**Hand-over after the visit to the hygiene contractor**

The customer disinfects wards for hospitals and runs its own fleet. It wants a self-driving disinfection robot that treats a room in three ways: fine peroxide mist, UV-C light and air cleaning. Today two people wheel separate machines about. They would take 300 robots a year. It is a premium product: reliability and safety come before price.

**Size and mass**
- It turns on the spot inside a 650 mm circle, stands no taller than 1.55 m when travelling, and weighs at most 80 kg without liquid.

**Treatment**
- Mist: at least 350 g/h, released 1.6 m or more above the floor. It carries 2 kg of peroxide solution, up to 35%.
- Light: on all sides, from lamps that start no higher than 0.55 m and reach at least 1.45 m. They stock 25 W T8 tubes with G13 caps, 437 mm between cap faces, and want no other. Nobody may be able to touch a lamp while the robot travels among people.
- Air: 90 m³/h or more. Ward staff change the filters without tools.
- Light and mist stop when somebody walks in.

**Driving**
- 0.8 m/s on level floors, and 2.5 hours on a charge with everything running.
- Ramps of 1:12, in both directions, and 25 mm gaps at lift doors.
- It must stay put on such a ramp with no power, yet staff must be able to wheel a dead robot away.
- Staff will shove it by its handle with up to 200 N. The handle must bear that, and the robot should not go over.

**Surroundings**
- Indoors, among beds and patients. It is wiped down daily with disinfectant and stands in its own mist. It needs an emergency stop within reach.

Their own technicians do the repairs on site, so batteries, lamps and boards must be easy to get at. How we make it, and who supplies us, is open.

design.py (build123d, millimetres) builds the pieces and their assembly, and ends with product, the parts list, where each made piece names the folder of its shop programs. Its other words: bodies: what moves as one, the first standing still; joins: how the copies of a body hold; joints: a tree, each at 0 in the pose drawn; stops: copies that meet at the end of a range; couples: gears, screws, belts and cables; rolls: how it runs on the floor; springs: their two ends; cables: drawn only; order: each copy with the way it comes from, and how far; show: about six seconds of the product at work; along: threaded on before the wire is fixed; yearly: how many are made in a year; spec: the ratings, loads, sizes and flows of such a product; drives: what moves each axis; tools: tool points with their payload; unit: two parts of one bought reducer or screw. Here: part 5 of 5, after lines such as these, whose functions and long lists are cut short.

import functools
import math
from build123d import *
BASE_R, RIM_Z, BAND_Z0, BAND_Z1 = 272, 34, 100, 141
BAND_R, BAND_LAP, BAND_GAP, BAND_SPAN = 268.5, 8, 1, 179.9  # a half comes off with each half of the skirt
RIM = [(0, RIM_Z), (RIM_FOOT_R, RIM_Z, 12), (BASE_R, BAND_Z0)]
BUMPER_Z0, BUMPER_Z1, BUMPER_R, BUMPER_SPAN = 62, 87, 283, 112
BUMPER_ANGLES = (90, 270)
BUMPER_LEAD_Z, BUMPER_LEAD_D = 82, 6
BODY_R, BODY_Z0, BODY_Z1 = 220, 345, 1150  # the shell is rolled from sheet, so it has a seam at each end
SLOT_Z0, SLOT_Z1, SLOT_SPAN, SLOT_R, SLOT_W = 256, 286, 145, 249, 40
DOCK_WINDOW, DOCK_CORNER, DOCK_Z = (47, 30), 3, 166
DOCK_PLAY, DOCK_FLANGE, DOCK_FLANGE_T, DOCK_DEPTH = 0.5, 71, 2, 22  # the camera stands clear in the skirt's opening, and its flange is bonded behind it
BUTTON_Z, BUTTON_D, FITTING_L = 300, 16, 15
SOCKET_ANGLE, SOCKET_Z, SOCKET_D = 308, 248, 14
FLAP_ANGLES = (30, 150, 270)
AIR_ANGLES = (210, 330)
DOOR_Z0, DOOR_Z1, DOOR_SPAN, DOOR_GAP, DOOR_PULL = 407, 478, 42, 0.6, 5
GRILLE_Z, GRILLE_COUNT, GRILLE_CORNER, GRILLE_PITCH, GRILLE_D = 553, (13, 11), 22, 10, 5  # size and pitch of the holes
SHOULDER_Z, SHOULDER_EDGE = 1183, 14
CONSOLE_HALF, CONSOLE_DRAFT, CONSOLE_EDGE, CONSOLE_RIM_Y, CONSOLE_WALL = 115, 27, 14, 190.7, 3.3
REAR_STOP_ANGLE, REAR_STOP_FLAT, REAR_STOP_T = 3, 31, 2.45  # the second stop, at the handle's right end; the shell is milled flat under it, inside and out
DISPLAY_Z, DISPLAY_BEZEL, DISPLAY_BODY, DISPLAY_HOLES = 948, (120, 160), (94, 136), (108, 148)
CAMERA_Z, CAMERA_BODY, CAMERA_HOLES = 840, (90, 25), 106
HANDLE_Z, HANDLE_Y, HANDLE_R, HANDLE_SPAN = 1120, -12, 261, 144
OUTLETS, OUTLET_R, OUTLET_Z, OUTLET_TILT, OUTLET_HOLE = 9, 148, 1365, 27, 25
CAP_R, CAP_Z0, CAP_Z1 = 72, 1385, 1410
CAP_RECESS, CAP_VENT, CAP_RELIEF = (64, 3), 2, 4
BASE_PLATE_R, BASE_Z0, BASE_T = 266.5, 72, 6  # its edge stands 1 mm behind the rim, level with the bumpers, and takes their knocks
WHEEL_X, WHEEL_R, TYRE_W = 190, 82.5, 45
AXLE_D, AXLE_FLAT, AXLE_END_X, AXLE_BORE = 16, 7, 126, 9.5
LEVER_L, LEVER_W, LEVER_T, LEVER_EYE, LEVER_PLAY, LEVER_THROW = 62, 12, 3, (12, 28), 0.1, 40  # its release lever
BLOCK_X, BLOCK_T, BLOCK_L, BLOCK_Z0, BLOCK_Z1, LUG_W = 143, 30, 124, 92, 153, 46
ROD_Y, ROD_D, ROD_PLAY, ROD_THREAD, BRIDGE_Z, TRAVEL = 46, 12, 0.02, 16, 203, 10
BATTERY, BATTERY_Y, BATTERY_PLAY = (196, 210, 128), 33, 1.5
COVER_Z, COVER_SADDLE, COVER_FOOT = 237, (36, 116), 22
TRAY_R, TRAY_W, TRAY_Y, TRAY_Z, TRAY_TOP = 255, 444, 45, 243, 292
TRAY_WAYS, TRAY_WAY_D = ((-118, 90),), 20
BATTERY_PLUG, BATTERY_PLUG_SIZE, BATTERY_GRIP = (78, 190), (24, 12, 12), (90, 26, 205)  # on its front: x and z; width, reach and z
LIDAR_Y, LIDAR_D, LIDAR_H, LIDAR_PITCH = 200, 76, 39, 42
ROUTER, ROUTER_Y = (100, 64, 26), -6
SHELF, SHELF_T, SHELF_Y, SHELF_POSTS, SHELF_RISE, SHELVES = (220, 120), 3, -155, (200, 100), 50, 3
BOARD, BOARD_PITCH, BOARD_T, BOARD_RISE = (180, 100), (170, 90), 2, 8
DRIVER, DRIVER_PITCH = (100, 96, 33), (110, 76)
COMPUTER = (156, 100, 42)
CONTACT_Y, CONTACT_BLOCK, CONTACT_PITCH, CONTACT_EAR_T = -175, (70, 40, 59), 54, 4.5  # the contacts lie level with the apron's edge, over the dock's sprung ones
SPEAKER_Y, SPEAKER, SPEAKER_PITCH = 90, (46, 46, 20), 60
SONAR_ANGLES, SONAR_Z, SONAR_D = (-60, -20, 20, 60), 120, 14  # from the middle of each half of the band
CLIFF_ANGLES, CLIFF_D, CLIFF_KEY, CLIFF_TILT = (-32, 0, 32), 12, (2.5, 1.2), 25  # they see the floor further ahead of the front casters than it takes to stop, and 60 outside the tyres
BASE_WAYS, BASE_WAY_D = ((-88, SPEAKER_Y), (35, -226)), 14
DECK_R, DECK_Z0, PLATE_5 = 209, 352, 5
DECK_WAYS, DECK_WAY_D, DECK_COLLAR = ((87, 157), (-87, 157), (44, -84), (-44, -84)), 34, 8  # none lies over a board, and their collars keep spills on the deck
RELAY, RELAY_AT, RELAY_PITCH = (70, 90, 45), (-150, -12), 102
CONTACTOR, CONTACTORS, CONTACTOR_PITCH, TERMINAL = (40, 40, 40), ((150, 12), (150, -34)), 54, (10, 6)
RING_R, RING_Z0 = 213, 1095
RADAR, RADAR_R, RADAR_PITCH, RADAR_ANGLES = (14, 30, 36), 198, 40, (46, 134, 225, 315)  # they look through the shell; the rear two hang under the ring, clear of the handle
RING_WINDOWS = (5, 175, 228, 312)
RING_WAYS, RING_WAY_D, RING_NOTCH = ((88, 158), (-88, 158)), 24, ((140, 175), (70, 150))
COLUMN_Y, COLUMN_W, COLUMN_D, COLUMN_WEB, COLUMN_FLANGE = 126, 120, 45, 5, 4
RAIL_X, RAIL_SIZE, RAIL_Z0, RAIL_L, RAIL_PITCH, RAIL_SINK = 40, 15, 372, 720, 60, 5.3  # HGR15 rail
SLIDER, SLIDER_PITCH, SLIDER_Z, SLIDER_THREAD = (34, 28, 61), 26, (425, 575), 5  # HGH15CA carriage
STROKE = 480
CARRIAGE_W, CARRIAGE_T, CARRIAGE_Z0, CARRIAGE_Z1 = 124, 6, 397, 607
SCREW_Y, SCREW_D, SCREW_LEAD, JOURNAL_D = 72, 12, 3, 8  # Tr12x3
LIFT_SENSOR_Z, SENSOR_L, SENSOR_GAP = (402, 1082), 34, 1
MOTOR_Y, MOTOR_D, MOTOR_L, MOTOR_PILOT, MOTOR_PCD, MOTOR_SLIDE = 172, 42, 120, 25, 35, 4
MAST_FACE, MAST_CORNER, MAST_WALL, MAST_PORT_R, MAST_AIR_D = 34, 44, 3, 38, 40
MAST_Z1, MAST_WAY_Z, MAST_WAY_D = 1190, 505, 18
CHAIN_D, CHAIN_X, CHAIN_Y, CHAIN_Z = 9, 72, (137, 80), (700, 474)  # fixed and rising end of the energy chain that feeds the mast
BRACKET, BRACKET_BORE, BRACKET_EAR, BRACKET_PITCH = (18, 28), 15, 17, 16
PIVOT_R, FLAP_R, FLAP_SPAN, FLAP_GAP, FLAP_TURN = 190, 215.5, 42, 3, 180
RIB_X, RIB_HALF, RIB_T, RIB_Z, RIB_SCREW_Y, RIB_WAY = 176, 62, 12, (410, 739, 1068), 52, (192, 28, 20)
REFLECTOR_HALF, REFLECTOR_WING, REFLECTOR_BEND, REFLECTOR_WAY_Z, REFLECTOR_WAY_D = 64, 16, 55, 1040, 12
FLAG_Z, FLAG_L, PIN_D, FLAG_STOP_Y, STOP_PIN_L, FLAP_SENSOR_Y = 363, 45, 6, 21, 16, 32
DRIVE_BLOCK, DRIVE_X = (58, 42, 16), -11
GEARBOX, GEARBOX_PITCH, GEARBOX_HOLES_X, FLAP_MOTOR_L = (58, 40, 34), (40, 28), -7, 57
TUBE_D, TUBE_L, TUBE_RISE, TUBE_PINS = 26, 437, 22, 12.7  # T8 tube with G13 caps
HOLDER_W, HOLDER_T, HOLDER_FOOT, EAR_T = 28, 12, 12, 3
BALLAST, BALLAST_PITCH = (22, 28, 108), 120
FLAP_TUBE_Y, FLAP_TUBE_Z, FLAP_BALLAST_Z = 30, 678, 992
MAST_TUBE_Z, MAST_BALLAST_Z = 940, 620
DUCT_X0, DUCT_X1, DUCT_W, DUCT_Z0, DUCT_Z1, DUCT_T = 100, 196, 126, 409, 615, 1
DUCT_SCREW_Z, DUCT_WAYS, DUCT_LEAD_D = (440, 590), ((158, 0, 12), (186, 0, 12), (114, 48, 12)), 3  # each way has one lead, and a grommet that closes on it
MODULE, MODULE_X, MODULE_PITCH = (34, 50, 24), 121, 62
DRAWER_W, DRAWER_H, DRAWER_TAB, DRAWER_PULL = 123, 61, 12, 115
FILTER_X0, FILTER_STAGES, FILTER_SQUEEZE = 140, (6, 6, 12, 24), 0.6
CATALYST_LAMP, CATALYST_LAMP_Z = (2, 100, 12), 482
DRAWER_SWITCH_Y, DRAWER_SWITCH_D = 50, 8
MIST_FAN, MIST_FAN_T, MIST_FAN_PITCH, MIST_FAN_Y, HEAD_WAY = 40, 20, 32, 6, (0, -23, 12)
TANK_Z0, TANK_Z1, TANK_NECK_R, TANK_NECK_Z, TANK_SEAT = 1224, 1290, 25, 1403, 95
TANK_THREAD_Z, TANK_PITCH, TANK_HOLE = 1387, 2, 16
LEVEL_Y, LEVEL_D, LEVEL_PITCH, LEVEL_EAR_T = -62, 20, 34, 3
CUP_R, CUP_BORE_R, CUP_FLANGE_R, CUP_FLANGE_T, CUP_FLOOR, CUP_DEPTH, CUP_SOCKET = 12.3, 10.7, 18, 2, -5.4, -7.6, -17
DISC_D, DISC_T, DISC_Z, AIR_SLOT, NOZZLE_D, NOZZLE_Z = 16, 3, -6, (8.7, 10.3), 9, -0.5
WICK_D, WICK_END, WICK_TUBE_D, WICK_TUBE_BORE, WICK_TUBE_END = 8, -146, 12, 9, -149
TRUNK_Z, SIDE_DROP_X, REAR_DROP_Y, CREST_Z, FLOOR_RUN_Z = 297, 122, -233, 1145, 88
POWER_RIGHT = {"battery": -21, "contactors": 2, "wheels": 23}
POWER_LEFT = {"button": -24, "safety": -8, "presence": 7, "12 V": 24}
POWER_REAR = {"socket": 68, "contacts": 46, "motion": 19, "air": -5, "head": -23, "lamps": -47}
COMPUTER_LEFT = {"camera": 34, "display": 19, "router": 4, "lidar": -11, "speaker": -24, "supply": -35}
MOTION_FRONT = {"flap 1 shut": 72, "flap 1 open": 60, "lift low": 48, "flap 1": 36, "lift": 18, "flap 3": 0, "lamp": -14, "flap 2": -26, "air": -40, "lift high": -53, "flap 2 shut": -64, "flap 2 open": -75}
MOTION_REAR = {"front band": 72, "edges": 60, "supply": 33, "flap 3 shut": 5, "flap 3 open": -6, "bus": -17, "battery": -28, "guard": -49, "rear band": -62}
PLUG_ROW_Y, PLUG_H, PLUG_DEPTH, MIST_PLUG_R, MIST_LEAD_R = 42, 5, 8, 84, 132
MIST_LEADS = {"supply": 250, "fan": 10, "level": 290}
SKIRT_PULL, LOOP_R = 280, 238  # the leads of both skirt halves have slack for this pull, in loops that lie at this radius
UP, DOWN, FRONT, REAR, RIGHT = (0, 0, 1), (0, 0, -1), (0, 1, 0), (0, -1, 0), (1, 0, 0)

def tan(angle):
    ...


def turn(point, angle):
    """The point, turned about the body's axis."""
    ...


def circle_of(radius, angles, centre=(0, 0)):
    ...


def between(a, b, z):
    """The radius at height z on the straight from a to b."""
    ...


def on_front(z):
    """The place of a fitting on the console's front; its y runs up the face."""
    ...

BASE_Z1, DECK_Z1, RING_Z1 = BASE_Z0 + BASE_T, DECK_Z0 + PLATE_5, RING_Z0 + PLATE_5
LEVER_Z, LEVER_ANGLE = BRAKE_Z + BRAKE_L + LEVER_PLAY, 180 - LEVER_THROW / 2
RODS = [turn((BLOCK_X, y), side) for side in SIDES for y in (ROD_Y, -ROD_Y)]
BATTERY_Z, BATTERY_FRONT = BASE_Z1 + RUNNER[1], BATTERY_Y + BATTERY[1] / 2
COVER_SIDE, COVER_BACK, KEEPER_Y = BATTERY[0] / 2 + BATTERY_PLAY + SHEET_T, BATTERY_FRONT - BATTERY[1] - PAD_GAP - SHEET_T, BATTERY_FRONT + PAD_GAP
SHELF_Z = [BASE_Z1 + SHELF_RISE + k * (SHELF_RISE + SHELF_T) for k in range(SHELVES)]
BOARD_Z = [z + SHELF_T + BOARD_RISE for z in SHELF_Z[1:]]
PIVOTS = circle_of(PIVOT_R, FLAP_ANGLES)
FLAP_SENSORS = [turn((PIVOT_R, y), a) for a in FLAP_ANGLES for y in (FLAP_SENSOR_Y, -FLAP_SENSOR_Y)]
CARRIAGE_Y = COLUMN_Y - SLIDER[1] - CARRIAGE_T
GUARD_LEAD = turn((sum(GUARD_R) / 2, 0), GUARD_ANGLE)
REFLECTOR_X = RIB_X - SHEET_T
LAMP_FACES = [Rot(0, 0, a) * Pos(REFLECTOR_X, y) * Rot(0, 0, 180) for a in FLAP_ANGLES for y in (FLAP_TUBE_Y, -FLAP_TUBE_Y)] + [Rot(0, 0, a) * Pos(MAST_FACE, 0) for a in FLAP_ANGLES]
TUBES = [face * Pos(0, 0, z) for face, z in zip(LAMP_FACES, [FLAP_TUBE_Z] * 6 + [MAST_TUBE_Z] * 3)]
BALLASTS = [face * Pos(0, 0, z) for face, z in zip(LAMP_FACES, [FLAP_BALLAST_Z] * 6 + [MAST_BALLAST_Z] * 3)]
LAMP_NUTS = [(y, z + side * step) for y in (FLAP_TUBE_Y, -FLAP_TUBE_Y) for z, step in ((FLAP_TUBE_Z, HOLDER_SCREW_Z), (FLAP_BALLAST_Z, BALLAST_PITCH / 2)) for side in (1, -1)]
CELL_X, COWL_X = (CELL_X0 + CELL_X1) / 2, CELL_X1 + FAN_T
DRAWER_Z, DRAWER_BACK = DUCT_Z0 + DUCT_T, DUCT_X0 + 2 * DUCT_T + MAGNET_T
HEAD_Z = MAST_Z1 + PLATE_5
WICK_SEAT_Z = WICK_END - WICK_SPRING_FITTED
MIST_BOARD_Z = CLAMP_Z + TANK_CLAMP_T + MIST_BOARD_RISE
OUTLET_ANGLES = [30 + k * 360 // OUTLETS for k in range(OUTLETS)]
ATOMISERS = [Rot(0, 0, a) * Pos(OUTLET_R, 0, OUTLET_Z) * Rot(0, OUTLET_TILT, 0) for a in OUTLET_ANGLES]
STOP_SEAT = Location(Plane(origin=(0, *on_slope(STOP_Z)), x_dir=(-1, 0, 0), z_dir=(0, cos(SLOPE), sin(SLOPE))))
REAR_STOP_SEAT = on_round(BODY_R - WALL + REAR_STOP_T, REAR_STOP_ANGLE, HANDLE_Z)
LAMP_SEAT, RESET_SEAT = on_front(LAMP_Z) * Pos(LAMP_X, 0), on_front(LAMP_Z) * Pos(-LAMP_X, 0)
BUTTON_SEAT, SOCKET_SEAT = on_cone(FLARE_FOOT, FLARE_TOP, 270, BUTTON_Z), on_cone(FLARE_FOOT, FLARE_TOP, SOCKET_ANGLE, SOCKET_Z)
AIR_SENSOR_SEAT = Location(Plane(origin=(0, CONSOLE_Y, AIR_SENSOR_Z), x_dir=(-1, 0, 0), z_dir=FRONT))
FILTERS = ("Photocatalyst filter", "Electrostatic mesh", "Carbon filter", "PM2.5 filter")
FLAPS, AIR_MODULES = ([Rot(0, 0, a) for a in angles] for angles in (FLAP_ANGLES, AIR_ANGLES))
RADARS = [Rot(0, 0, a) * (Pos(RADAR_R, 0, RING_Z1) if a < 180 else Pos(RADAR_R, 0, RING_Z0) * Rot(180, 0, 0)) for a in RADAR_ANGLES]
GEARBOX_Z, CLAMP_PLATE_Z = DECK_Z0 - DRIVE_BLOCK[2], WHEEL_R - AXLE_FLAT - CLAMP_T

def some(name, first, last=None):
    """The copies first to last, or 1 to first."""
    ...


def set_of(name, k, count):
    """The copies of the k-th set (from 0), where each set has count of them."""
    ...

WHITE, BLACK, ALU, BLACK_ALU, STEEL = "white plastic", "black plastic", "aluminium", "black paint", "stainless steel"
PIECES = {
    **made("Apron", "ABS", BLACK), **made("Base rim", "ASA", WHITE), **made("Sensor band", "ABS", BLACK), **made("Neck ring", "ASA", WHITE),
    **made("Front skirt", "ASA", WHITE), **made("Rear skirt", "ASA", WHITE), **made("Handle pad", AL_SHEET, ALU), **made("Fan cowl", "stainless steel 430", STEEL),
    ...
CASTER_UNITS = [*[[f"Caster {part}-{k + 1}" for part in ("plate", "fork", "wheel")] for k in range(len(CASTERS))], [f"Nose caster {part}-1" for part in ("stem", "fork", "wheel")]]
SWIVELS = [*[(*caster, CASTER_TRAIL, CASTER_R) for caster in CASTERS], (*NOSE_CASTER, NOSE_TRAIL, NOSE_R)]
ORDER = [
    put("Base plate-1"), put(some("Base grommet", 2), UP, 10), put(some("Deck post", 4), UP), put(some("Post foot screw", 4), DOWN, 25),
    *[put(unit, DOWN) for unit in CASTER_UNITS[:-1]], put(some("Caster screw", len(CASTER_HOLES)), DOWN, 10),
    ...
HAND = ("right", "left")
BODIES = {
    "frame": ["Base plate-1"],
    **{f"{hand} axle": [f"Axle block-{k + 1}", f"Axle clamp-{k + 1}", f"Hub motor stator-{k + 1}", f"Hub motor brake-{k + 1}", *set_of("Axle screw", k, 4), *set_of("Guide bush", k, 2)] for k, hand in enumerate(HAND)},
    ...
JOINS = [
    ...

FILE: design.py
    *[[block, "Console-1", "glue"] for block in some("Console block", 4)], ["Console-1", "Body shell-1", "glue"],  # the blocks' screws hold the console, and a bead of adhesive sealant fills its seam
    *[[copy, "Body shell-1", "glue"] for copy in some("Shell lug", 4) + some("Lint filter", 2)], ["Dome seal-1", "Head bowl-1", "glue"], ["Console seal-1", "Console-1", "glue"],
    *[[pad, "Body shell-1", "glue"] for pad in some("Handle pad", 2)], ["Neck seal-1", "Head dome-1", "snap"],
    ["Head seal-1", "Shoulder cover-1", "glue"], ["Finger guard-1", "Shoulder cover-1", "glue"], *[[edge, "Base rim-1", "glue"] for edge in some("Safety edge", 2)],
    *[[sensor, f"Sensor band-{k + 1}", "snap"] for k in (0, 1) for sensor in set_of("Ultrasonic sensor", k, len(SONAR_ANGLES)) + set_of("Cliff sensor", k, len(CLIFF_ANGLES))],
    ["Power button-1", "Rear skirt-1", "snap"], ["Charging socket-1", "Rear skirt-1", "snap"], ["Status lamp-1", "Console-1", "snap"], ["Reset button-1", "Console-1", "snap"],
    *[[mount, "Handle bar-1", "weld"] for mount in some("Handle mount", 2)],  # TIG, all round

    *[[f"{name} grommet-{k + 1}", plate, "snap"] for name, plates in (
        ("Base", ["Base plate-1"] * 2), ("Tray", ["Lidar tray-1"]), ("Deck", ["Deck-1"] * 4), ("Ring", ["Top ring-1"] * 2), ("Reflector", some("Reflector", 3)),
        ("Duct", sorted(some("Air duct", 2) * len(DUCT_WAYS))), ("Mast", ["Mast-1"]), ("Head", ["Head plate-1"])) for k, plate in enumerate(plates)],
    *[[pin, "Deck-1", "press"] for pin in some("Stop pin", 6)],
    *[[f"Screw bearing outer-{k}", housing, "press"] for k, housing in ((1, "Screw foot housing-1"), (2, "Screw foot housing-1"), (3, "Screw head housing-1"))],
    *[join for k in (1, 2, 3) for join in (
        [f"Flap bearing outer-{2 * k}", f"Flap housing-{k}", "press"], *[[nut, f"Reflector-{k}", "press"] for nut in set_of("Lamp nut", k - 1, len(LAMP_NUTS))],
        [f"Flag pin-{k}", f"Lower pivot-{k}", "press"], *[[f"Flap skin-{k}", rib, "glue"] for rib in set_of("Flap rib", k - 1, 3)])],
    *[join for k in (1, 2) for join in (
        [f"Filter panel-{k}", f"Filter drawer-{k}", "glue"], *[[f"{name}-{k}", f"Filter drawer-{k}", "press"] for name in FILTERS],
        [f"Drawer switch-{k}", f"Air duct-{k}", "snap"], [f"Catalyst lamp-{k}", f"Air duct-{k}", "glue"], *[[magnet, f"Air duct-{k}", "glue"] for magnet in set_of("Drawer magnet", k - 1, 2)])],
    *[join for k in range(1, OUTLETS + 1) for join in (
        [f"Grommet-{k}", "Tank-1", "snap"], [f"Wick tube-{k}", f"Grommet-{k}", "press"], [f"Wick tube-{k}", f"Atomiser holder-{k}", "weld"], [f"Wick seat-{k}", f"Wick tube-{k}", "weld"],  # spin-welded
        [f"Nozzle-{k}", f"Atomiser holder-{k}", "weld"])],  # heat-welded at its rim
]

JOINTS = [
    *[joint for hand, side in zip(HAND, (1, -1)) for joint in (
        {"name": f"{hand} suspension", "type": "slide", "on": "frame", "moves": f"{hand} axle", "at": [side * BLOCK_X, 0, BLOCK_Z0], "axis": UP, "range": [-TRAVEL, TRAVEL]},
        {"name": f"{hand} wheel", "type": "hinge", "on": f"{hand} axle", "moves": f"{hand} wheel", "at": [side * WHEEL_X, 0, WHEEL_R], "axis": [1, 0, 0]})],
    *[{"name": f"{hand} brake release", "type": "hinge", "on": f"{hand} axle", "moves": f"{hand} brake lever", "at": [side * (WHEEL_X + LEVER_Z), 0, WHEEL_R], "axis": [side, 0, 0],
       "range": [0, LEVER_THROW], "holds_by": [f"Hub motor brake-{k}", f"Brake lever-{k}"]} for k, (hand, side) in enumerate(zip(HAND, (1, -1)), 1)],
    *[joint for k, (x, y, trail, radius) in enumerate(SWIVELS, 1) for joint in (
        {"name": f"swivel {k}", "type": "hinge", "on": "frame", "moves": f"caster fork {k}", "at": [x, y, BASE_Z0 - 13], "axis": UP},
        {"name": f"caster {k}", "type": "hinge", "on": f"caster fork {k}", "moves": f"caster wheel {k}", "at": [x, y - trail, radius], "axis": [1, 0, 0]})],
    {"name": "lift", "type": "slide", "on": "frame", "moves": "head", "at": [0, COLUMN_Y - RAIL_SIZE / 2, sum(SLIDER_Z) / 2], "axis": UP, "range": [0, STROKE]},
    {"name": "lift screw", "type": "hinge", "on": "frame", "moves": "lift screw", "at": [0, SCREW_Y, DECK_Z1], "axis": UP},
    {"name": "lift rotor", "type": "hinge", "on": "frame", "moves": "lift rotor", "at": [0, MOTOR_Y, DECK_Z1], "axis": UP},
    *[{"name": f"flap {k}", "type": "hinge", "on": "frame", "moves": f"flap {k}", "at": [x, y, DECK_Z0], "axis": UP, "range": [0, FLAP_TURN]} for k, (x, y) in enumerate(PIVOTS, 1)],
    {"name": "filler cap", "type": "screw", "on": "head", "moves": "cap", "at": [0, 0, TANK_THREAD_Z], "axis": UP, "pitch": TANK_PITCH, "comes_out": True,
     "range": [0, 360 * (TANK_NECK_Z - CAP_Z0 - CAP_RECESS[1]) / TANK_PITCH]},
    *[{"name": f"drawer {k}", "type": "slide", "on": "frame", "moves": f"drawer {k}", "at": turn((FILTER_X0, 0, DRAWER_Z), a), "axis": turn((1, 0, 0), a), "range": [0, DRAWER_PULL],
       "comes_out": True, "holds_by": [f"Drawer magnet-{2 * k}", f"Filter drawer-{k}"]} for k, a in enumerate(AIR_ANGLES, 1)],
]

# ================================================================ cables
def cable(d, legs, finish="black rubber"):
    """legs: for each body, the corners that the cable is tied along. Between two bodies it hangs free."""
    through = []
    for body, corners in legs.items():
        points = [Vector(c) for c in corners]
        ways = [(b - a).normalized() for a, b in zip(points, points[1:])]
        stations = [(points[0], ways[0])]
        for point, come, go in zip(points[1:], ways, ways[1:]):
            cut = max(3.2 * d * tan(come.get_angle(go) / 2), d)
            stations += [(point - come * cut, come), (point + go * cut, go)]
        through += [[body, [round(v, 2) for v in point], [round(v, 4) for v in way]] for point, way in [*stations, (points[-1], ways[-1])]]
    return {"d": d, "finish": finish, "through": through}


def lead(d, *corners, on="frame", finish="black rubber"):
    return cable(d, {on: corners}, finish)


def seen(place, *points):
    return [(place * Pos(*point)).position for point in points]


def to_power(name, z=TRUNK_Z, side=0, out=0):
    """From height z, behind or beside the shelves, into a socket of the power board. side: along its edge; out: further from it."""
    level = BOARD_Z[0] + BOARD_T + PLUG_H
    if name in POWER_REAR:
        drop, port = [(POWER_REAR[name] + side, y) for y in (REAR_DROP_Y, REAR_Y + PLUG_DEPTH)]
    else:
        way, y = (1, POWER_RIGHT[name]) if name in POWER_RIGHT else (-1, POWER_LEFT[name])
        drop, port = [(way * x, SHELF_Y + y + side) for x in (SIDE_DROP_X + out, BOARD[0] / 2 - PLUG_DEPTH)]
    return [(*drop, z), (*drop, level), (*port, level)]


def over_to_power(name, side=0, z=TRUNK_Z):
    """Over the motion board and down behind it."""
    return [(POWER_REAR[name] + side, SHELF_Y, z), *to_power(name, SLOT_Z0 + 10, side)]


def to_motion(name, z=TRUNK_Z):
    x, row = (MOTION_FRONT[name], 1) if name in MOTION_FRONT else (MOTION_REAR[name], -1)
    return [(x, SHELF_Y + row * PLUG_ROW_Y, z), (x, SHELF_Y + row * PLUG_ROW_Y, BOARD_Z[1] + BOARD_T + PLUG_H)]


def to_computer(name, z=TRUNK_Z):
    x, y = -SIDE_DROP_X - 12, SHELF_Y + COMPUTER_LEFT[name]
    return [(x, y, z), (x, y, COMPUTER_PORT_Z), (-COMPUTER[0] / 2, y, COMPUTER_PORT_Z)]


def down_way(k, angle, z, foot=TRUNK_Z):
    """From height z down through the k-th way in the deck, at that angle round its rim."""
    (x, y), = circle_of(DECK_WAY_D / 2 - 5, [angle], DECK_WAYS[k])
    return [(x, y, z), (x, y, foot)]


def under_battery(x, end):
    """Back along the base plate, beside a runner."""
    return [(x, KEEPER_Y + 40, FLOOR_RUN_Z), (x, end, FLOOR_RUN_Z)]


def to_motion_rear(name, x, y, z=FLOOR_RUN_Z):
    """From height z up beside the shelves and over to the motion board."""
    return [(x, y, z), (x, y, SLOT_Z1), *to_motion(name, SLOT_Z1)]


def to_relay(y, z=TRUNK_Z):
    """From height z into the safety relay's inner side."""
    x, level = RELAY_AT[0] + RELAY[0] / 2, DECK_Z0 - RELAY[2] / 2
    return [(x + 18, RELAY_AT[1] + y, z), (x + 18, RELAY_AT[1] + y, level), (x, RELAY_AT[1] + y, level)]


def to_contactor(k, side):
    """Up into one of its two terminals."""
    x, y = CONTACTORS[k]
    return [(x + side * TERMINAL[0], y, z) for z in (SLOT_Z1, DECK_Z0 - CONTACTOR[2] - TERMINAL[1])]


def radar_tail(k, y):
    return seen(RADARS[k], *[(-RADAR[0] / 2 - out, y, RADAR[2] - 12) for out in (0, 28)])


def from_module(k, corners, angle, side):
    """From these corners on an air module down behind its duct, and to the power board."""
    points = seen(AIR_MODULES[k], *corners)
    return [*points, *down_way(3 - k, 180 - angle if k else angle, points[-1].Z, TRUNK_Z - 7), *over_to_power("air", side, TRUNK_Z - 7)]


def to_mist_board(name, z):
    """Up outside the tank and in to the mist board."""
    level = MIST_BOARD_Z + BOARD_T + PLUG_H
    return [turn((r, 0, h), MIST_LEADS[name]) for r, h in ((MIST_LEAD_R, z), (MIST_LEAD_R, level + 22), (MIST_PLUG_R, level + 22), (MIST_PLUG_R, level))]


def to_chain(name, side, angle, x):
    """From the power board up beside the lift column and down into the chain's fixed end."""
    crest = CHAIN_Z[0] + 45
    return lead(5, *over_to_power(name, side)[::-1], *down_way(0, angle, crest)[::-1], (CHAIN_X + x, CHAIN_Y[0], crest), (CHAIN_X + x, CHAIN_Y[0], CHAIN_Z[0]))


def from_chain(x, height, onward):
    """Out of the chain's rising end, and over to the mast at that height."""
    return lead(5, (CHAIN_X + x, CHAIN_Y[1], CHAIN_Z[1]), (CHAIN_X + x, CHAIN_Y[1], height), *onward, on="head")


def flap_cable(k, rise):
    """Two loose silicone cores in a sleeve, laid with the flap half open: they twist a quarter turn each way in the hollow upper pivot."""
    x, y = PIVOTS[k]
    u = REFLECTOR_X - BALLAST[0] + 4
    return cable(4.5, {"frame": [*rise, (x, y, CREST_Z), (x, y, CREST_Z - 16)],
                       f"flap {k + 1}": seen(FLAPS[k], (PIVOT_R, 0, RIB_Z[2] - 10), (PIVOT_R, 0, REFLECTOR_WAY_Z), (u, 0, REFLECTOR_WAY_Z), (u, FLAP_TUBE_Y - BALLAST[1] / 2, REFLECTOR_WAY_Z))})


def tube_leads(k):
    """From a ballast to the near and the far holder of its tube."""
    body, way = (f"flap {k // 2 + 1}", 1) if k < 6 else ("head", -1)
    end, near, far = abs(BALLASTS[k].position.Z - TUBES[k].position.Z) - BALLAST[2] / 2, TUBE_L / 2 + HOLDER_T, -TUBE_L / 2 - HOLDER_T / 2
    edge = HOLDER_W / 2
    runs = ([(14, 0, end), (14, 0, near)], [(8, 11, end), (8, 11, end - 8), (4, edge + 8, end - 22), (4, edge + 8, far), (4, edge, far)])
    return [lead(2, *seen(TUBES[k], *[(x, y, way * z) for x, y, z in run]), on=body, finish=WHITE) for run in runs]


def band_tail(k, n, rise):
    """Out of the n-th sensor of a half of the band."""
    return [turn((radius, 0, SONAR_Z + rise), BUMPER_ANGLES[k] + BAND_SENSORS[n]) for radius in (BAND_R - FITTING_L, BAND_R - FITTING_L - 13)]


def service_loop(start, turn_at, z_out, z_back, end=None, wider=0):
    """Slack that lies inside the skirt: from one angle to another at one height, and back at a second."""
    def run(radius, a, b, z):
        steps = round(abs(b - a) / 13)
        return [turn((radius, 0, z), a + (b - a) * k / steps) for k in range(steps + 1)]

    return run(LOOP_R, start, turn_at, z_out) + run(LOOP_R + wider, turn_at, end or start, z_back)


def from_console(place, depth, x, angle):
    """From the back of a fitting on the console, round the lift column and down through the deck."""
    start, corner = seen(place, (x, 0, -depth), (x, 0, -depth - 17))
    return [start, corner, (-COLUMN_W / 2, COLUMN_Y + COLUMN_D + 16, corner.Z - 50), *down_way(1, angle, corner.Z - 90)]


COMPUTER_PORT_Z, DRIVER_PORT_Z, REAR_Y = SHELF_Z[0] + 20, BASE_Z1 + 18, SHELF_Y - BOARD[1] / 2
REAR_WAY_Y, UNDER_Z, BAND_SENSORS = BASE_WAYS[1][1], BASE_Z0 - 14, sorted(SONAR_ANGLES + CLIFF_ANGLES)
PLUG_Y, AXLE_BEND_X, ROUTER_PORT = BATTERY_FRONT + BATTERY_PLUG_SIZE[1], AXLE_END_X - 18, (ROUTER_Y - ROUTER[1] / 2, TRAY_Z + 15)
COIL_X, COIL_Z = CONTACTORS[0][0] - CONTACTOR[0] / 2, DECK_Z0 - RELAY[2] / 2
EDGE_RISE = (-BATTERY[0] / 2 + 3, COVER_BACK - 8)
SENSOR_TAIL_Y, SENSOR_TAIL_Z = CARRIAGE_Y + CARRIAGE_T + SENSOR_GAP + SENSOR_L, FLAG_Z - PIN_D / 2 - SENSOR_GAP - SENSOR_L
FLAP_MOTOR_END = (PIVOT_R + DRIVE_X - GEARBOX[0] / 2 - FLAP_MOTOR_L, 0, GEARBOX_Z - GEARBOX[2] / 2)
MAST_BALLAST_END = MAST_BALLAST_Z - BALLAST[2] / 2

# Rails. Battery 25.6 V, 31 A with everything on and 43 A peak, through its protection board, isolator and 50 A fuse to the power board, which fuses each branch.
#   Charging, 10 A: the contacts and the socket each have an ideal diode, so each is dead while the other charges; the motion board senses both, and the wheels don't run with the cord in.
#   Logic, 5 A: behind the power button; safety relay, presence sensors, relay coils, motion board (2 A fuse), the mist board's controller and level sensor (0.5 A fuse),
#     and the 12 V, 5 A converter for computer, router and display (42 W with all that hangs on the computer).
#   Bus: behind two contactors in series, and so dead with the power button off. It feeds the wheel driver (25 A fuse; 2 x 6 A, 12 A peak; each brake 0.45 A to lift, 0.1 A to stay off), the motion board's bridges (5 A), mist, lamps and air.
#   Lamps, 15 A: two more relays in series, whose coils run through the four presence sensors; the motion board switches them and checks that both open. Three flaps (2.2 A, 3 A fuses), the mast (3.3 A, 5 A fuse).
#   Mist, 2 A: a relay whose coil runs through the presence sensors too; it feeds the atomisers' bridges and the mist fan, and the mist board checks that it opens.
#   Air, 3 A: a relay whose coil runs through both drawer switches; two modules of 1.1 A.  5 V: the computer's USB ports, and a regulator on the motion board.
# Presence: a person opens the loop, which cuts lamps and mist; the motion board reads it at all times, and the job stays ended until it is started anew. The radars take the robot's
#   speed and turn over CAN and leave out what stands still in the room, so the lamps burn while it drives; without that message they open the loop.
# Stop: both buttons' contacts, in series in each of two channels, and both safety edges go to the safety relay, which drops both contactors. It closes them again only on the reset button, and only if their
#   mirror contacts show both open. The motion board senses the bus and clears its outputs, so that nothing starts before it is told to; a signal contact tells it of a touched edge.
# Hub motors: wheel driver, by a cable for the phases and one for Hall sensors and encoder through each axle. It starts and stops at 1.2 m/s2, at which all casters stay down: 0.8 m/s on the level,
#   0.3 on ramps or with the head up, and 0.15 within 500 of what lidar or sonars see, at which an edge's 12 mm take the 0.8 J. Without supply its relays load the motors, 140 N for each m/s.
# Wheel brakes: the wheel driver's two brake outputs and switch inputs, by a four-core cable through each axle. It lifts them to drive, or to be pushed when the display asks for that.
#   Their coils hang on the bus, so their springs apply them on the stop button, a touched edge, the power button, a flat battery or a broken lead. They slip before a steady push
#   on the handle can tip the robot. A lever on each frees it by hand; while one is thrown, its switch bars the drives and the display says so.
# Lift motor with its encoder, and three flap motors: four bridges on the motion board. Going down, the lift's current is limited to about 140 N with the head's weight.
# The finger guard has an input of its own, which tells a touch and a broken lead from its end resistor; either stops the lift, and a touch backs it off.
# Eight limit sensors and status lamp: inputs and outputs of the motion board.  Eight sonars, six cliff sensors and air sensor: its RS-485 bus.
# Lidar, depth camera, docking camera, display, speaker and router: computer, which leads wheel driver, motion board, mist board and radars, and reads the battery's charge, over CAN.
# Nine atomisers, mist fan and level sensor: mist board, fed through the mast.  Each air fan, plasma supply and catalyst lamp: the power board; each plasma cell: its supply.  Each tube: its ballast.
CABLES = [
    # supply: 6 mm2 from the battery and round the contactors, 4 mm2 to the wheel driver
    *[lead(4.5, (BATTERY_PLUG[0] + side, PLUG_Y, BATTERY_PLUG[1]), (BATTERY_PLUG[0] + side, KEEPER_Y + 40, BATTERY_PLUG[1]), *under_battery(BATTERY_PLUG[0] + side, SHELF_Y + POWER_RIGHT["battery"] + side),
           *to_power("battery", FLOOR_RUN_Z, side, 14), finish=colour) for side, colour in ((-5.5, "red plastic"), (5.5, BLACK))],
    *[lead(4.5, *to_power("contactors", SLOT_Z1, side, out)[::-1], (SIDE_DROP_X + out, -70, SLOT_Z1), *to_contactor(k, -1), finish="red plastic") for k, side, out in ((0, -3.6, 0), (1, 3.6, 6))],
    lead(4.5, *to_contactor(0, 1)[::-1], *to_contactor(1, 1), finish="red plastic"),
    *[lead(3.7, *to_power("wheels", DRIVER_PORT_Z + 8, side, 8)[::-1], (DRIVER[0] / 2, SHELF_Y + POWER_RIGHT["wheels"] + side, DRIVER_PORT_Z + 8), finish=colour) for side, colour in ((3.6, "red plastic"), (-3.6, BLACK))],
    lead(5, (25, CONTACT_Y - CONTACT_BLOCK[1] / 2, 48), (*BASE_WAYS[1], 48), (*BASE_WAYS[1], SONAR_Z), *to_power("contacts", 160)),
    lead(4.5, *seen(SOCKET_SEAT, (0, 0, -FITTING_L), (0, 0, -FITTING_L - 26)), *service_loop(321, 341, SOCKET_Z - 52, SOCKET_Z - 20, 296), *to_power("socket", SOCKET_Z - 20)),
    lead(4, *seen(BUTTON_SEAT, (0, 0, -FITTING_L), (0, 0, -FITTING_L - 14)), *service_loop(246, 207, SLOT_Z0 + 8, SLOT_Z0 - 20, 222), *to_power("button", SLOT_Z0 - 20)),
    lead(3.5, *to_computer("supply", SHELF_Z[1] - 8)[::-1], *to_power("12 V", SHELF_Z[1] - 8, -3)),
    lead(6, *to_motion("supply", SLOT_Z1 - 11)[::-1], *to_power("motion", SLOT_Z1 - 11)),  # 0.75 mm2 for the bridges
    lead(3, (-13, *ROUTER_PORT), (-13, COVER_BACK + 8, ROUTER_PORT[1]), (-SIDE_DROP_X, COVER_BACK, ROUTER_PORT[1]), *to_power("12 V", ROUTER_PORT[1], 3)),
    lead(3, (-BATTERY_PLUG[0], PLUG_Y, BATTERY_PLUG[1]), (-BATTERY_PLUG[0], KEEPER_Y + 40, BATTERY_PLUG[1]), *under_battery(-BATTERY_PLUG[0], REAR_Y + 12), *to_motion_rear("battery", 6 - SIDE_DROP_X, REAR_Y + 12)),
    # stop circuit and presence sensors
    lead(4, *from_console(STOP_SEAT, CONSOLE_WALL + 34, 0, 60), *to_relay(30)),
    lead(4, *seen(REAR_STOP_SEAT, (0, 0, -REAR_STOP_T - 34), (0, 0, -REAR_STOP_T - 67)), turn((150, 0, RING_Z0 - 35), REAR_STOP_ANGLE), (115, -85, RING_Z0 - 55),
         *down_way(2, 0, RING_Z0 - 95, TRUNK_Z - 5), (45, -50, TRUNK_Z - 5), *to_relay(9, TRUNK_Z - 5)),  # joined in series with the first at the relay
    lead(3, *from_console(RESET_SEAT, FITTING_L, 0, 300), *to_relay(18)),
    lead(3, *to_relay(-28)[::-1], *to_power("safety")),
    lead(3, (0, between(*RIM[1:], BUMPER_LEAD_Z), BUMPER_LEAD_Z), (0, LOOP_R + 10, BUMPER_LEAD_Z), (-30, LOOP_R - 8, FLOOR_RUN_Z), *under_battery(EDGE_RISE[0], EDGE_RISE[1]), (*EDGE_RISE, SLOT_Z1 - 10), *to_relay(-38, SLOT_Z1 - 10)),
    lead(3, (0, -between(*RIM[1:], BUMPER_LEAD_Z), BUMPER_LEAD_Z), (0, -LOOP_R - 10, BUMPER_LEAD_Z), (-33, REAR_WAY_Y, SONAR_Z - 10), (-33, REAR_WAY_Y, SLOT_Z1 - 6), *to_relay(-18, SLOT_Z1 - 6)),
    lead(3, *to_relay(-9)[::-1], *to_motion("edges")),
    lead(4, to_relay(0)[-1], (0, RELAY_AT[1], COIL_Z), (COIL_X - 30, CONTACTORS[0][1], COIL_Z), (COIL_X, CONTACTORS[0][1], COIL_Z)),
    lead(4, *[(COIL_X - out, y, COIL_Z - 8) for out, y in ((0, CONTACTORS[0][1]), (16, CONTACTORS[0][1]), (16, CONTACTORS[1][1]), (0, CONTACTORS[1][1]))]),
    lead(4, *radar_tail(0, 6), *radar_tail(1, -6)[::-1]),
    lead(4, *radar_tail(1, 6), turn((RADAR_R - 35, 0, RING_Z1 + RADAR[2] - 12), RADAR_ANGLES[2] - 2), *radar_tail(2, 6)[::-1]),
    lead(4, *radar_tail(2, -6), *[(x, -95, RING_Z0 - 24) for x in (-60, 60)], *radar_tail(3, 6)[::-1]),
    lead(4, *radar_tail(3, -6), *down_way(2, 320, RING_Z0 - 80, SLOT_Z1), *to_power("presence", SLOT_Z1)),
    # drives
    *[cable(d, {f"{hand} axle": [(side * AXLE_END_X, y, WHEEL_R + up), (side * (AXLE_BEND_X + up), y, WHEEL_R + up), (side * (AXLE_BEND_X + up), y, WHEEL_R + 36 + rise)],
                "frame": [(side * AXLE_BEND_X, -60 - rise, WHEEL_R + 36 + rise), (side * AXLE_BEND_X, -60 - rise, DRIVER_PORT_Z + rise), (side * AXLE_BEND_X, SHELF_Y, DRIVER_PORT_Z + rise), (side * DRIVER[0] / 2, SHELF_Y, DRIVER_PORT_Z + rise)]})
      for hand, side in zip(HAND, (1, -1)) for d, y, up, rise in ((5.5, -1.8, 0, 0), (3.5, 2.8, 0, 6), (3, 1.3, 2.9, 11))],  # phases, feedback, brake
    lead(5, (0, MOTOR_Y + 8, DECK_Z1 + MOTOR_L), (0, MOTOR_Y + 8, DECK_Z1 + MOTOR_L + 25), (COLUMN_W / 2 + 2, MOTOR_Y + 10, DECK_Z1 + MOTOR_L + 25), *down_way(0, 170, DECK_Z1 + MOTOR_L), *to_motion("lift")),
    *[lead(4, *seen(FLAPS[k], FLAP_MOTOR_END, (FLAP_MOTOR_END[0] - 20, *FLAP_MOTOR_END[1:])), *[turn((FLAP_MOTOR_END[0] - 20, 0, SLOT_Z1), FLAP_ANGLES[k])] * (k == 2),
           *to_motion(f"flap {k + 1}", SLOT_Z1 if k == 2 else FLAP_MOTOR_END[2])) for k in range(3)],
    # sensors and signals
    *[lead(3, (x, y, SENSOR_TAIL_Z), (x, y, TRUNK_Z), *to_motion(f"flap {k // 2 + 1} {('shut', 'open')[k % 2]}")) for k, (x, y) in enumerate(FLAP_SENSORS)],
    *[lead(2.5, (0, SENSOR_TAIL_Y, z), (0, SENSOR_TAIL_Y + 9, z), (side * 36, SENSOR_TAIL_Y + 9, z), (side * 36, MOTOR_Y + 12, z), (side * 70, MOTOR_Y + 12, z), *down_way(k, 90 + side * 20, z - 20), *to_motion(name))
      for k, (name, z, side) in enumerate(zip(("lift low", "lift high"), LIFT_SENSOR_Z, (1, -1)))],
    lead(2.5, (*GUARD_LEAD, SHOULDER_Z), (*GUARD_LEAD, CREST_Z), *[(RING_WAYS[0][0] - 6, RING_WAYS[0][1], z) for z in (CREST_Z - 15, RING_Z0 - 20)], *down_way(0, 220, RING_Z0 - 60), *to_motion("guard")),
    lead(3, *from_console(AIR_SENSOR_SEAT, 24, 30, 330), *to_motion("air")),
    lead(3, *from_console(LAMP_SEAT, FITTING_L, 0, 30), *to_motion("lamp")),
    lead(4, *from_console(on_front(DISPLAY_Z), 12, 10, 100), *to_computer("display")),
    lead(3, *from_console(on_front(DISPLAY_Z), 12, -10, 130), *to_power("12 V")),
    lead(4, *from_console(on_front(CAMERA_Z) * Pos(0, 6), 24, 0, 0), *to_computer("camera")),
    lead(4, (-30, *ROUTER_PORT), (-30, COVER_BACK + 16, ROUTER_PORT[1] + 6), (6 - SIDE_DROP_X, COVER_BACK, ROUTER_PORT[1] + 6), *to_computer("router", ROUTER_PORT[1] + 6)),
    lead(4, (0, LIDAR_Y - LIDAR_D / 2, TRAY_Z + 12), (0, LIDAR_Y - LIDAR_D / 2 - 14, TRAY_Z + 12), (*TRAY_WAYS[0], TRAY_Z + 16), (*TRAY_WAYS[0], SHELF_Z[1] - 6),
         (TRAY_WAYS[0][0], SHELF_Y + 30, SHELF_Z[1] - 6), *to_computer("lidar", SHELF_Z[1] - 6)),
    lead(3, (-SPEAKER[0] / 2, SPEAKER_Y, UNDER_Z), (*BASE_WAYS[0], UNDER_Z), (*BASE_WAYS[0], FLOOR_RUN_Z + 2), (BASE_WAYS[0][0], SHELF_Y + COMPUTER_LEFT["speaker"], FLOOR_RUN_Z), *to_computer("speaker", FLOOR_RUN_Z)),
    lead(4, (0, DOCK_DEPTH - BASE_R, DOCK_Z - 10), *service_loop(270, 316, DOCK_Z - 10, DOCK_Z + 18, 285, 12), (60, REAR_DROP_Y, DOCK_Z - 10), (60, REAR_Y, DOCK_Z - 10)),
    lead(3, (-14, REAR_Y, COMPUTER_PORT_Z), (-14, REAR_WAY_Y, COMPUTER_PORT_Z), (-14, REAR_WAY_Y, SLOT_Z1 - 10), *to_motion("bus", SLOT_Z1 - 10)),
    lead(3, (15, REAR_Y, COMPUTER_PORT_Z - 10), (15, REAR_WAY_Y, COMPUTER_PORT_Z - 10), (15, REAR_WAY_Y, DRIVER_PORT_Z), (15, SHELF_Y - DRIVER[1] / 2, DRIVER_PORT_Z)),
    *[lead(3, *band_tail(k, n, -3), *band_tail(k, n + 1, 3)[::-1]) for k in (0, 1) for n in range(len(BAND_SENSORS) - 1)],
    lead(3, *band_tail(0, 0, 3), *service_loop(30, 3, COVER_Z - 42, COVER_Z - 8), (SIDE_DROP_X - 6, 20, COVER_Z - 8), *to_motion_rear("front band", SIDE_DROP_X - 6, REAR_Y + 20, COVER_Z - 8)),
    lead(3, *band_tail(1, 0, 3), *service_loop(210, 188, COVER_Z - 42, COVER_Z - 20), *to_motion_rear("rear band", -SIDE_DROP_X - 20, REAR_Y + 40, COVER_Z - 20)),
    # lamps
    *[flap_cable(k, [*over_to_power("lamps", side)[::-1], *down_way(k, angle, RING_Z0 - 60)[::-1], (*RING_WAYS[k], RING_Z0 - 20), (*RING_WAYS[k], CREST_Z)]) for k, angle, side in ((0, 0, 2.3), (1, 180, -7))],
    flap_cable(2, [*over_to_power("lamps", -2.3, SLOT_Z1)[::-1], *down_way(2, 270, RING_Z0 - 120, SLOT_Z1)[::-1], *[turn((130, 0, z), RING_WINDOWS[3]) for z in (RING_Z0 - 20, CREST_Z)]]),
    *[lead(3, *seen(FLAPS[k], *[(REFLECTOR_X - 12, side * (FLAP_TUBE_Y - BALLAST[1] / 2), FLAP_BALLAST_Z) for side in (1, -1)]), on=f"flap {k + 1}") for k in range(3)],
    cable(CHAIN_D, {body: [(CHAIN_X, y, z + way * BRACKET[1] / 2), (CHAIN_X, y, z - way * BRACKET[1] / 2)]  # an energy chain 15 wide, R28, that holds both of the mast's cables
                    for body, y, z, way in zip(("frame", "head"), CHAIN_Y, CHAIN_Z, (1, -1))}, BLACK),
    to_chain("lamps", 7, 85, 3), from_chain(3, MAST_BALLAST_END + 20, seen(BALLASTS[6], (BALLAST[0], 6, 20 - BALLAST[2] / 2))),

    *[lead(3, *seen(LAMP_FACES[6 + k], (12, 8, MAST_BALLAST_END), (12, 8, MAST_BALLAST_END - 16), (12, 42, MAST_BALLAST_END - 16)),
           *seen(LAMP_FACES[7 + k], (12, -42, MAST_BALLAST_END - 16), (12, -8, MAST_BALLAST_END - 16), (12, -8, MAST_BALLAST_END)), on="head") for k in (0, 1)],
    *[run for k in range(len(TUBES)) for run in tube_leads(k)],
    # air modules
    *[run for k, side in ((0, 1), (1, -1)) for run in (
        lead(3.5, *from_module(k, [(MODULE_X + 8, side * y, DUCT_Z1 + 12) for y in (MODULE[1] / 2, DUCT_W / 2 - 3)], 0, -5 * side)),
        lead(DUCT_LEAD_D, *from_module(k, [(DUCT_WAYS[1][0], 0, DUCT_Z1 + rise) for rise in (-2, 35)], 60, -2 * side)),
        lead(2.5, *from_module(k, [(DUCT_X0 + DUCT_T - FITTING_L - out, DRAWER_SWITCH_Y, z) for out, z in ((0, DRAWER_Z + DRAWER_H / 2), (10, DRAWER_Z + DRAWER_H / 2), (10, DECK_Z1 + 30))]
                               + [(DUCT_X0 + 12, y, DECK_Z1 + 30) for y in (30, -30)] * k, 250, 0)))],
    *[lead(DUCT_LEAD_D, *seen(module, (DUCT_X0 + DUCT_T + CATALYST_LAMP[0], DUCT_WAYS[2][1], CATALYST_LAMP_Z), *[(*DUCT_WAYS[2][:2], z) for z in (CATALYST_LAMP_Z, DUCT_Z1 + 16)],
                              (DUCT_WAYS[2][0], MODULE[1] / 2, DUCT_Z1 + 16))) for module in AIR_MODULES],  # two cores in one sheath, looped on from the plasma supply's terminals
    *[lead(DUCT_LEAD_D, *seen(module, (MODULE_X + MODULE[0] / 2, 0, DUCT_Z1 + 14), *[(DUCT_WAYS[0][0], 0, DUCT_Z1 + rise) for rise in (14, -DUCT_T - 2)]), finish="red plastic") for module in AIR_MODULES],
    *[lead(2, *seen(module, (MODULE_X + MODULE[0] / 2, 18, DUCT_Z1 + 12), *[(CELL_X - 6, 18, DUCT_Z1 + rise) for rise in (12, 0)]), finish="green plastic") for module in AIR_MODULES],  # bonds the duct to the supply's ground
    # head
    to_chain("head", 0, 45, -3),
    from_chain(-3, MAST_WAY_Z, [*seen(FLAPS[0], (MAST_FACE + 22, 0, MAST_WAY_Z), (5, 0, MAST_WAY_Z), (5, 0, MAST_Z1 - 100)), (*HEAD_WAY[:2], MAST_Z1 - 40), (*HEAD_WAY[:2], HEAD_Z + 10), *to_mist_board("supply", HEAD_Z + 10)]),
    lead(2.5, (MIST_FAN / 2, MIST_FAN_Y, HEAD_Z + 12), *to_mist_board("fan", HEAD_Z + 12), on="head"),
    lead(2.5, (LEVEL_D / 2 - 1, LEVEL_Y - 8, HEAD_Z + 16), *to_mist_board("level", HEAD_Z + 16), on="head"),
    *[lead(1.2, *seen(seat, (-sum(AIR_SLOT) / 2, 0, DISC_Z + 1.5), (-sum(AIR_SLOT) / 2, 0, CUP_SOCKET - 45)),  # slack to draw the atomiser out; its in-line plug isn't drawn
           *[turn((MIST_PLUG_R + out, 0, MIST_BOARD_Z + BOARD_T + PLUG_H + rise), a) for out, rise in ((14, 0), (14, 20), (0, 20), (0, 0))], on="head", finish="red plastic") for seat, a in zip(ATOMISERS, OUTLET_ANGLES)],
]

OPEN, SHUT = ({"lift": STROKE * up, **{f"flap {k}": FLAP_TURN * up for k in (1, 2, 3)}} for up in (1, 0))
product = {
    "name": "Hospital disinfection robot",
    "yearly": 300,
    "pieces": PIECES,
    "bodies": BODIES,
    "joins": JOINS,
    "joints": JOINTS,
    "stops": [
        *[stop for k, hand in enumerate(HAND) for stop in (
            {"joint": f"{hand} suspension", "at": TRAVEL, "between": [f"Axle block-{k + 1}", f"Buffer-{k + 1}"]},
            {"joint": f"{hand} suspension", "at": -TRAVEL, "between": [f"Axle block-{k + 1}", f"Rebound ring-{2 * k + 1}"]})],
        *[{"joint": f"{hand} brake release", "at": at, "between": [f"Brake lever-{k}", f"Hub motor brake-{k}"]} for k, hand in enumerate(HAND, 1) for at in (0, LEVER_THROW)],
        {"joint": "lift", "at": 0, "between": ["Mast foot-1", "Buffer-3"]}, {"joint": "lift", "at": STROKE, "between": ["Carriage plate-1", "Top stop-1"]},
        *[{"joint": f"flap {k + 1}", "at": at, "between": [f"Flag pin-{k + 1}", pin]} for k in range(3) for at, pin in zip((0, FLAP_TURN), set_of("Stop pin", k, 2))],
    ],
    "couples": [
        {"follows": "lift screw", "drive": "lift", "ratio": -360 / SCREW_LEAD, "between": ["Lead screw-1", "Lead nut-1"], "unit": True},
        {"follows": "lift rotor", "drive": "lift screw", "between": ["Pulley-2", "Pulley-1"], "belt": "Belt-1"},
    ],
    "springs": [
        *[{"copy": f"Wheel spring-{k + 1}", "from": ["frame", [x, y, BRIDGE_Z]], "to": [f"{HAND[k // 2]} axle", [x, y, BLOCK_Z1]]} for k, (x, y) in enumerate(RODS)],
        *[{"copy": f"Wick spring-{k}", **{end: ["head", list((seat * Pos(0, 0, z)).position)] for end, z in (("from", WICK_SEAT_Z), ("to", WICK_END))}} for k, seat in enumerate(ATOMISERS, 1)],
    ],
    "drives": [
        *[{"joint": f"{hand} wheel", "by": [f"Hub motor stator-{k}", f"Hub motor rotor-{k}"], "rated": 5, "peak": 12, "speed": 556, "brake": True} for k, hand in enumerate(HAND, 1)],  # 0.8 m/s
        {"joint": "lift", "by": ["Lift motor-1", "Lift motor shaft-1"], "rated": 300, "peak": 340, "speed": 25},  # 0.55 N m at the bridge's 2.1 A limit, on a 3 mm lead at 30 %; the screw locks itself
        *[{"joint": f"flap {k}", "by": [f"Flap motor-{k}", f"Flap motor output-{k}"], "rated": 2, "peak": 5, "speed": 60} for k in (1, 2, 3)],
    ],
    "tools": [{"on": "Tank-1", "at": [0, 0, TANK_Z0 + 20], "payload_kg": 2}],
    "rolls": {"along": FRONT, "wheels": [*[[f"{hand} wheel", f"Tyre-{k}"] for k, hand in enumerate(HAND, 1)], *[[f"caster {k}", unit[-1]] for k, unit in enumerate(CASTER_UNITS, 1)]]},
    "cables": CABLES,
    "order": ORDER,
    "show": [{"move": {"roll": 500}, "seconds": 1.5}, {"move": OPEN, "seconds": 2}, {"light": True, "seconds": 0.5}, {"move": {"roll": 800}, "seconds": 1}, {"light": False, "seconds": 0.2}, {"move": SHUT, "seconds": 1.5}],
    "spec": {"size": [2 * BUMPER_R, 2 * BASE_R, CAP_Z1], "grams": 65000,
             "volts": 24, "watts": 400, "run_hours": 2.5,
             "loads": [{"on": "Handle bar-1", "newtons": 200, "way": FRONT, "at": [0, HANDLE_Y - HANDLE_R, HANDLE_Z]}],
             "flows": [{"of": "air", "in": [0, 0, CARRIAGE_Z0 + 2], "out": list((ATOMISERS[0] * Pos(0, 0, 1)).position)},
                       *[{"of": "air", "in": turn((BODY_R - 1, 0, GRILLE_Z), a), "out": turn((BODY_R - 1, 0, DOOR_Z1 - DOOR_PULL / 2), a)} for a in AIR_ANGLES]]},
}
